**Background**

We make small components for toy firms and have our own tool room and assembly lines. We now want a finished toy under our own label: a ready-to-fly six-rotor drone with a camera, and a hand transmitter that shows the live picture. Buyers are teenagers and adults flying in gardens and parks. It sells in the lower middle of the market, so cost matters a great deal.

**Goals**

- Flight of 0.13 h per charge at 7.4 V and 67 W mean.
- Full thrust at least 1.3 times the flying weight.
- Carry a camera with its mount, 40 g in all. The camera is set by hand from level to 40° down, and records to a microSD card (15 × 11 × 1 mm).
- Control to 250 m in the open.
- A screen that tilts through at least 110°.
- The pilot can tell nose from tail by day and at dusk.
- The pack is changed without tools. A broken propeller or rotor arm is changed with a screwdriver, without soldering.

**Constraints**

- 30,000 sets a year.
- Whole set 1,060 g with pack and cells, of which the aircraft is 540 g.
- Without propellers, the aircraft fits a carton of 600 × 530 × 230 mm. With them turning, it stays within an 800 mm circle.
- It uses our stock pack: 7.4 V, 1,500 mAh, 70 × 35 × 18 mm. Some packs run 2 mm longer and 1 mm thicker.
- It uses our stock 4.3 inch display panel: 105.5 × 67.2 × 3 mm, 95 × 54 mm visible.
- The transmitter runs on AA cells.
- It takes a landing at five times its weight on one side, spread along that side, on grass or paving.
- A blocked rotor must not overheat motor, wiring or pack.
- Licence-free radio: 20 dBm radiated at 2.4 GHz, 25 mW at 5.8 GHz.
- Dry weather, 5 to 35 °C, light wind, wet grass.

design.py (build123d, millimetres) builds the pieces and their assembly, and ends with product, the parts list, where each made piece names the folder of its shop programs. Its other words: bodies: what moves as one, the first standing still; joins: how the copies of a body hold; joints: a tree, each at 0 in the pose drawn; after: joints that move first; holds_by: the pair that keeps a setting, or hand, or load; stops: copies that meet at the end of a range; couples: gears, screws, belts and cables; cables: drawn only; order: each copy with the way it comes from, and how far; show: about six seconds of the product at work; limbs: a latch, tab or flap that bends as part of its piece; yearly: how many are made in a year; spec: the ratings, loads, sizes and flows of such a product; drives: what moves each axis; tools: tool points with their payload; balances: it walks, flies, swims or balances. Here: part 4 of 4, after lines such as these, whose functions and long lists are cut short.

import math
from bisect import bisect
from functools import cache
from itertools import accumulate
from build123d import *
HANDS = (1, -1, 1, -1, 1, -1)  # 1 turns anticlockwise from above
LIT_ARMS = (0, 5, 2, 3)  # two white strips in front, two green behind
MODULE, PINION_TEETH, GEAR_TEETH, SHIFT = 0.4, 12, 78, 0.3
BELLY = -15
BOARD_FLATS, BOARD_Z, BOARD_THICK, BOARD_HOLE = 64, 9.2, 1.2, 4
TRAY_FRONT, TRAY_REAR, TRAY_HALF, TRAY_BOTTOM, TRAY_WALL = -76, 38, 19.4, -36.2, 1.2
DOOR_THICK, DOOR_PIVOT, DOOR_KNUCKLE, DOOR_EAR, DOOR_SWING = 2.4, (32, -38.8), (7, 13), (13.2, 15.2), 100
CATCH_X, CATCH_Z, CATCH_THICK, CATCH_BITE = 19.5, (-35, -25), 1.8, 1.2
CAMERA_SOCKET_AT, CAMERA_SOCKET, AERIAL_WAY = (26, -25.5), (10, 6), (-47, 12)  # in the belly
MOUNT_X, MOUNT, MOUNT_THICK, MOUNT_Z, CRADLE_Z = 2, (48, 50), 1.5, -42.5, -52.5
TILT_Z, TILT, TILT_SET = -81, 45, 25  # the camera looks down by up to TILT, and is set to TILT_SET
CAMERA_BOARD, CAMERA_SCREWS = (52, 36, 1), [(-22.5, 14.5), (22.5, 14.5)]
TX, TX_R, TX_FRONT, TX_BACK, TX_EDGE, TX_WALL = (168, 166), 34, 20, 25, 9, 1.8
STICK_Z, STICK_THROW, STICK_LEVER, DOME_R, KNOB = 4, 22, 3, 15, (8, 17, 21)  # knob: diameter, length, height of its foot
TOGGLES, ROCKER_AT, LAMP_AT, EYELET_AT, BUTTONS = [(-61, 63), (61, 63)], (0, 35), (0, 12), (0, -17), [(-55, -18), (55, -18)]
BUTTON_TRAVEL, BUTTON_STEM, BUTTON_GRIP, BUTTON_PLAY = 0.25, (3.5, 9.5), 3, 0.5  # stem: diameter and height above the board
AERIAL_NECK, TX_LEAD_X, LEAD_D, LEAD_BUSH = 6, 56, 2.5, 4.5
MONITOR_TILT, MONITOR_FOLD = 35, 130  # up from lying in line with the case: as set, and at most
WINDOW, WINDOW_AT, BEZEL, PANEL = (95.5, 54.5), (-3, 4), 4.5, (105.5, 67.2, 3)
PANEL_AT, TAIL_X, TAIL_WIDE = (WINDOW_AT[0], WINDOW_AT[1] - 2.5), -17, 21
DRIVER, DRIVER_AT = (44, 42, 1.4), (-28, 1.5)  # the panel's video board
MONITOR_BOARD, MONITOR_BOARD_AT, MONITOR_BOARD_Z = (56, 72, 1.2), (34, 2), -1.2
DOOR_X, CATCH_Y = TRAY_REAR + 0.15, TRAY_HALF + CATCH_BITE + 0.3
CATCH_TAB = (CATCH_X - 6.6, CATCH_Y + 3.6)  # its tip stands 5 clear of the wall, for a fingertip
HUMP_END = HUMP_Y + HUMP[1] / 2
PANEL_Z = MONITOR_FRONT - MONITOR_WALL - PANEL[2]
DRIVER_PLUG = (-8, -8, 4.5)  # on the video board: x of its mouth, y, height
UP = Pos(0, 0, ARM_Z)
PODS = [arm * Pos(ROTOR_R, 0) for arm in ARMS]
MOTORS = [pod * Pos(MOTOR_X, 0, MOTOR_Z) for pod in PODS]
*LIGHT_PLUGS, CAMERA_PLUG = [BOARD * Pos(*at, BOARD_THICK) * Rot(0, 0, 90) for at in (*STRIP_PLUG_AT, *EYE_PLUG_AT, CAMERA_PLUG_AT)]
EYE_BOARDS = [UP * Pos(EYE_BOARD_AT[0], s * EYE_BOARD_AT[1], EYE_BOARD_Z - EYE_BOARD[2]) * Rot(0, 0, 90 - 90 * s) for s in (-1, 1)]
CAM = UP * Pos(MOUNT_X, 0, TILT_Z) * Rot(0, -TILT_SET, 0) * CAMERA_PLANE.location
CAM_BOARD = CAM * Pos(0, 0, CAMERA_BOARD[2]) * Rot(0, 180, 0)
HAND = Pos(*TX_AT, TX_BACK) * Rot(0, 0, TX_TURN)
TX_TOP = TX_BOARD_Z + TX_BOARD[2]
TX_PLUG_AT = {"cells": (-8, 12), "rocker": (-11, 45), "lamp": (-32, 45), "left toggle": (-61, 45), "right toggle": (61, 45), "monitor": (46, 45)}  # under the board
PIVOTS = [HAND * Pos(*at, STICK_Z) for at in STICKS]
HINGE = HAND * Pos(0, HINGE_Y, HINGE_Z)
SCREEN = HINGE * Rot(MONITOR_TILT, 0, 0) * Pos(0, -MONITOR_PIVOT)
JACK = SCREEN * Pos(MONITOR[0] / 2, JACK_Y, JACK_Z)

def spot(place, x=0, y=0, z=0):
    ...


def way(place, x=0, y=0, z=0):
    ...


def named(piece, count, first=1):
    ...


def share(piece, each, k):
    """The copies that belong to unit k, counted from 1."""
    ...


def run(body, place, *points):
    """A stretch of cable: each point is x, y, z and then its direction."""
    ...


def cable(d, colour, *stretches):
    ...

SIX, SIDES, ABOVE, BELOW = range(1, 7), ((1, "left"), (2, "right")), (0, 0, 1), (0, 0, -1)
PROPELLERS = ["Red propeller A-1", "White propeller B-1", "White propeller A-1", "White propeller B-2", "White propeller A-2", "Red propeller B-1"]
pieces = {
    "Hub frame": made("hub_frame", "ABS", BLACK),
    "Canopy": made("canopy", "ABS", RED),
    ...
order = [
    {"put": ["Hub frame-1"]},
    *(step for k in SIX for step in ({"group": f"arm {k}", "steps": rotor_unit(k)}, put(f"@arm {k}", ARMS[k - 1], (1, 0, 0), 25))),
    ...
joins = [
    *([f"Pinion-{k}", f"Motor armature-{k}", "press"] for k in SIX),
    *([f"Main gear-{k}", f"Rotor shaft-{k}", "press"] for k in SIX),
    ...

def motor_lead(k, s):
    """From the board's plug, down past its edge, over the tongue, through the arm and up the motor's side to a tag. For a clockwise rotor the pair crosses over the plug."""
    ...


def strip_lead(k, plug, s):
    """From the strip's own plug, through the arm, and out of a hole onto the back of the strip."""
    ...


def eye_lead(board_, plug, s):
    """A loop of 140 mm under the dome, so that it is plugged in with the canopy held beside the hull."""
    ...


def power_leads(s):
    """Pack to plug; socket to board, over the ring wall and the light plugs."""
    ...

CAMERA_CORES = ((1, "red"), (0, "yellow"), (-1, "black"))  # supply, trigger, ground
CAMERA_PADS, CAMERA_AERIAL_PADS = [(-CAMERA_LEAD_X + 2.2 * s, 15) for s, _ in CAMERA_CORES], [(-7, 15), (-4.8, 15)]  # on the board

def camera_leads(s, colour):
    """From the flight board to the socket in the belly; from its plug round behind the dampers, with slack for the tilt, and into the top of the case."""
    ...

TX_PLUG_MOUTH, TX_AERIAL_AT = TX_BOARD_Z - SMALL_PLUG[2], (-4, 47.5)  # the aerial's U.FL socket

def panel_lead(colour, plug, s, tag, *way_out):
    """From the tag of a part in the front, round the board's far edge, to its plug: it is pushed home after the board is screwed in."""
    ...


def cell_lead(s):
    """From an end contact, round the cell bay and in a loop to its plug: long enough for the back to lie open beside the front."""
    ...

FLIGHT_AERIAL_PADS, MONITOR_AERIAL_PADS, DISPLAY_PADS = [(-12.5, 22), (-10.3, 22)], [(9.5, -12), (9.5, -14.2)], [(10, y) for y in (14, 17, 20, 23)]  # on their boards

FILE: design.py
def display_lead(k, colour):
    """From the monitor's board, in a loop that lets the bezel lie beside the back, to the video board's plug."""
    (x, y), mouth, end = DISPLAY_PADS[k], DRIVER_AT[0] + DRIVER_PLUG[0], DRIVER_AT[1] + DRIVER_PLUG[1] + 3 - 2 * k
    z = PANEL_Z - DRIVER[2] - DRIVER_PLUG[2] / 2
    return cable(0.9, colour, run("monitor", SCREEN, (x, y, MONITOR_BOARD_Z, 0, 0, -1), (x - 4.5, y, -6, -1, 0, 0), (-44, y, -6, -1, 0, 0), (-53 - 2 * k, 5, -4, 0, -1, 0.15),
                                  (-44, end, z, 1, 0, 0), (mouth, end, z, 1, 0, 0)))


# Supply and signals
# Pack 7.4 V, 9 A mean and 18 A peak, cut off by its protection at 28 A: XT60 plug (30 A, the only hard stop), 16 AWG pair, flight board.
# The pack is unplugged before the door opens, and charged outside; its balance lead is left out
# The processor reads a shunt under each MOSFET, holds every motor to 2.9 A, and stops all six when one stays at that limit for half a second.
# A 3 A fuse in the supply to each motor's plug is there to cut that motor off if it is blocked with its MOSFET failed closed; a free rotor draws too little to blow it.
# Lights, 7.4 V 0.3 A: MOSFET Q7 flashes them; each strip and each eye board has a PH plug of its own.
# 3.3 V 0.1 A on the flight board: processor, six-axis inertial sensor, barometer and 2.4 GHz radio.
# Transmitter, six AA cells, 9 V 0.3 A: resettable fuse, rocker switch, then its board (3.3 V, sticks, toggles, trims, lamp, radio and its amplifier) and the lead to the monitor.
# The cells have an XH plug (3 A), rocker and monitor three-pole PH plugs (2 A), lamp and toggles two-pole PH plugs.
# Monitor, 9 V 0.2 A: jack, its board (3.3 V, receiver, keys), and four cores to the video board, which drives the panel and its backlight.
cables = [
    *(motor_lead(k, s) for k in range(6) for s in (-1, 1)),
    *(strip_lead(k, plug, s) for k, plug in zip(LIT_ARMS, LIGHT_PLUGS) for s in (-1, 1)),
    *(eye_lead(board_, plug, s) for board_, plug in zip(EYE_BOARDS, LIGHT_PLUGS[len(LIT_ARMS):]) for s in (-1, 1)),
    *power_leads(-1), *power_leads(1), *(lead for core in CAMERA_CORES for lead in camera_leads(*core)),
    cell_lead(-1), cell_lead(1),
    *(panel_lead("red", "rocker", s, (-2.4, ROCKER_AT[1] - 2 * s, TX_FRONT - 16, -1, 0, 0), (-11 + s, 43, 4, 0, 1, 0), (-11 + s, 50, 3.5, 0, 1, -0.1)) for s in (-1, 1)),
    *(panel_lead("yellow", "lamp", s, (-0.25 + s * 1.2, LAMP_AT[1], TX_FRONT - TX_WALL - 5, -0.3, 0, -1), (-14 + s, 22, 8, -0.5, 1, 0), (-29 + s, 48, 5, -0.5, 1, -0.3)) for s in (-1, 1)),
    *(panel_lead("blue", f"{side} toggle", s, (TOGGLES[k - 1][0] + 2 * s, TOGGLES[k - 1][1] - 0.4, TX_FRONT - 17, 0, -1, -0.1)) for k, side in SIDES for s in (-1, 1)),
    # The aerials' leads are coaxial, with the braid on ground. The transmitter's plugs in; the other three end in a bare quarter wave:
    # 31 mm in the tray's nose, outside the metallised shells, and 13 mm in the camera and in the monitor, clear of their boards.
    cable(1.1, "grey", run("frame", HAND, (*TX_AERIAL_AT, TX_TOP + 1.8, 0, 1, 0.1), (16, 68, 2, 0, 1, 0), (0, HUMP_END - TX_WALL - 1.7, 0, 0, 1, 0))),
    cable(0.8, "white", run("frame", UP, (*FLIGHT_AERIAL_PADS[0], BOARD_Z + BOARD_THICK, 0, 0, 1), (-20, 22.5, 18, -1, 0.1, 0), (-26.4, 23.3, 10, 0, 0, -1), (-26.4, 23.3, -4, 0, 0, -1),
                            (-36, 17.5, -9.5, -1, -0.5, 0), (*AERIAL_WAY, BELLY, 0, 0, -1), (-50, 9, -25, -1, -0.7, 0), (TRAY_FRONT + 3, -11, -25, -1, -0.9, 0))),
    cable(0.8, "grey", run("camera", CAM_BOARD, (*CAMERA_AERIAL_PADS[0], CAMERA_BOARD[2], 0, 0, 1), (0, 16.5, 8, 1, 0, 0), (15, 16.5, 8, 1, 0, 0))),
    cable(0.8, "grey", run("monitor", SCREEN, (*MONITOR_AERIAL_PADS[0], MONITOR_BOARD_Z, 0, 0, -1), (4, -13, -6, -1, 0, 0), (-8, -14, -7, -1, -0.2, 0), (-16, -26, -7, 0, -1, 0), (-16, -42, -7, 0, -1, 0))),
    *(display_lead(k, colour) for k, colour in enumerate(("red", "black", "yellow", "white"))),
    cable(0.3, "#c8822a", run("monitor", SCREEN, (TAIL_X, PANEL_AT[1] - PANEL[1] / 2, PANEL_Z + 0.5, 0, -1, 0), (TAIL_X, PANEL_AT[1] - PANEL[1] / 2, PANEL_Z - 2.4, 0, 1, 0),
                              (TAIL_X, DRIVER_AT[1] - DRIVER[1] / 2, PANEL_Z - 2.4, 0, 1, 0))),
    cable(LEAD_D, "black", run("frame", HAND, (*TX_PLUG_AT["monitor"], TX_PLUG_MOUTH, 0, 0, -1), (47, 53, -19.5, 0.2, 1, 0), (51, 63, -10, 0.3, 0.4, 1), (TX_LEAD_X, 76, 0, 0, 1, 0), (TX_LEAD_X, 87, 0, 0, 1, 0),
                               (78, 128, 10, 0.2, 1, 0.6)), run("monitor", JACK, (5.5, -15, 0, 0, 1, 0))),
]

product = {
    "name": "Pathfinder FPV camera hexacopter",
    "yearly": 30000,
    "pieces": pieces,
    "bodies": {
        "frame": ["Hub frame-1"],
        **{f"rotor {k}": [f"Rotor shaft-{k}", f"Main gear-{k}", f"Spacer-{k}", f"Shaft clip-{k}", PROPELLERS[k - 1], f"Propeller screw-{k}", *share("Bearing inner ring", 2, k)] for k in SIX},
        **{f"armature {k}": [f"Motor armature-{k}", f"Pinion-{k}"] for k in SIX},
        "camera": ["Camera back-1", "Camera front-1", "Camera board-1", "Camera module-1", "Video sender-1", "Card socket-1", *named("Camera screw", 4), *named("Tilt screw", 2), *named("Tilt washer", 2), "Lead grommet-1"],
        "door": ["Battery door-1", *named("Door screw", 2)],
        "monitor": ["Monitor back-1", "Monitor front-1", "Display-1", "Display driver-1", "Keypad-1", "Monitor board-1", "Video receiver-1", "Monitor jack-1", "Monitor plug-1",
                    *named("Monitor screw", 4), *named("Monitor board screw", 4)],
        **{f"{side} stick": [f"Stick lever-{k}", f"Stick dome-{k}", f"Stick knob-{k}"] for k, side in SIDES},
        **{f"{side} trim": [f"Trim plunger-{k}", f"Trim button-{k}"] for k, side in SIDES},
    },
    "joins": joins,
    "joints": [
        *({"name": f"rotor {k}", "type": "hinge", "on": "frame", "moves": f"rotor {k}", "at": spot(PODS[k - 1]), "axis": [0, 0, 1]} for k in SIX),
        *({"name": f"motor {k}", "type": "hinge", "on": "frame", "moves": f"armature {k}", "at": spot(MOTORS[k - 1]), "axis": [0, 0, 1]} for k in SIX),
        {"name": "camera tilt", "type": "hinge", "on": "frame", "moves": "camera", "at": spot(UP, MOUNT_X, 0, TILT_Z), "axis": [0, -1, 0], "range": [-TILT_SET, TILT - TILT_SET], "holds_by": ["Camera cradle-1", "Camera back-1"]},
        {"name": "door", "type": "hinge", "on": "frame", "moves": "door", "at": spot(UP, DOOR_PIVOT[0], 0, DOOR_PIVOT[1]), "axis": [0, 1, 0], "range": [0, DOOR_SWING],
         "after": {"door catch": 5}, "holds_by": ["Battery door-1", "Battery tray-1"]},
        {"name": "monitor hinge", "type": "hinge", "on": "frame", "moves": "monitor", "at": spot(HINGE), "axis": way(HAND, 1), "range": [-MONITOR_TILT, MONITOR_FOLD - MONITOR_TILT],
         "holds_by": ["Monitor bracket-1", "Monitor back-1"]},
        # A stick has two crossed axes, and does not turn about its lever
        *({"name": f"{side} stick", "type": "ball", "on": "frame", "moves": f"{side} stick", "at": spot(PIVOTS[k - 1]), "axis": [0, 0, 1],
           "range": {"tilt": [-STICK_THROW, STICK_THROW], "lean": [-STICK_THROW, STICK_THROW]}, "holds_by": [f"Stick base-{k}", f"Stick lever-{k}"]} for k, side in SIDES),
        *({"name": f"{side} trim", "type": "slide", "on": "frame", "moves": f"{side} trim", "at": spot(HAND, *BUTTONS[k - 1], TX_TOP), "axis": [0, 0, -1],
           "range": [0, BUTTON_TRAVEL], "holds_by": [f"Trim switch-{k}", f"Trim plunger-{k}"]} for k, side in SIDES),
    ],
    "limbs": [{"name": "door catch", "of": "Battery door-1", "box": [[CATCH_TAB[0] - 1, TRAY_HALF, CATCH_Z[0] - 1], [DOOR_X - 0.5, CATCH_TAB[1] + 2, CATCH_Z[1] + 1]],
               "at": [DOOR_X - 0.5, CATCH_Y + CATCH_THICK / 2, CATCH_Z[0]], "axis": [0, 0, -1], "range": [0, 5]}],
    "stops": [*({"joint": "camera tilt", "at": at - TILT_SET, "between": ["Camera back-1" if at else "Camera front-1", "Camera cradle-1"]} for at in (0, TILT)),
              *({"joint": "monitor hinge", "at": at - MONITOR_TILT, "between": ["Monitor back-1", "Monitor bracket-1"]} for at in (0, MONITOR_FOLD)),
              *({"joint": f"{side} trim", "at": at, "between": [f"Trim plunger-{k}", f"Trim switch-{k}"]} for k, side in SIDES for at in (0, BUTTON_TRAVEL))],
    "couples": [{"follows": f"motor {k}", "drive": f"rotor {k}", "ratio": -GEAR_TEETH / PINION_TEETH, "between": [f"Pinion-{k}", f"Main gear-{k}"]} for k in SIX],
    "drives": [{"joint": f"rotor {k}", "by": [f"Motor can-{k}", f"Motor armature-{k}"], "rated": 0.017, "peak": 0.028, "speed": 4500 * 360 / 60} for k in SIX],  # at 4500 rpm a rotor lifts 1.5 N
    "tools": [{"on": "Mount plate-1", "at": spot(CAM), "payload_kg": 0.04}],  # the payload is the camera with its mount, which are also among the pieces
    "balances": True,
    "cables": cables,
    "order": order,
    "show": [
        {"light": True, "seconds": 0.5},
        {"move": {"left stick.tilt": 20, **{f"rotor {k}": 360 * HANDS[k - 1] for k in SIX}}, "seconds": 1.5},
        {"move": {"camera tilt": TILT - TILT_SET, "monitor hinge": 25, **{f"rotor {k}": 1440 * HANDS[k - 1] for k in SIX}}, "seconds": 2, "steady": True},
        {"move": {"camera tilt": -TILT_SET, "right stick.lean": 20, **{f"rotor {k}": 2520 * HANDS[k - 1] for k in SIX}}, "seconds": 2, "steady": True},
        {"move": {"camera tilt": 0, "left stick.tilt": 0, "right stick.lean": 0, "monitor hinge": 0, **{f"rotor {k}": 2880 * HANDS[k - 1] for k in SIX}}, "seconds": 1},
    ],
    "spec": {"grams": 540 + 520, "volts": 7.4, "watts": 67, "run_hours": 0.13},
}
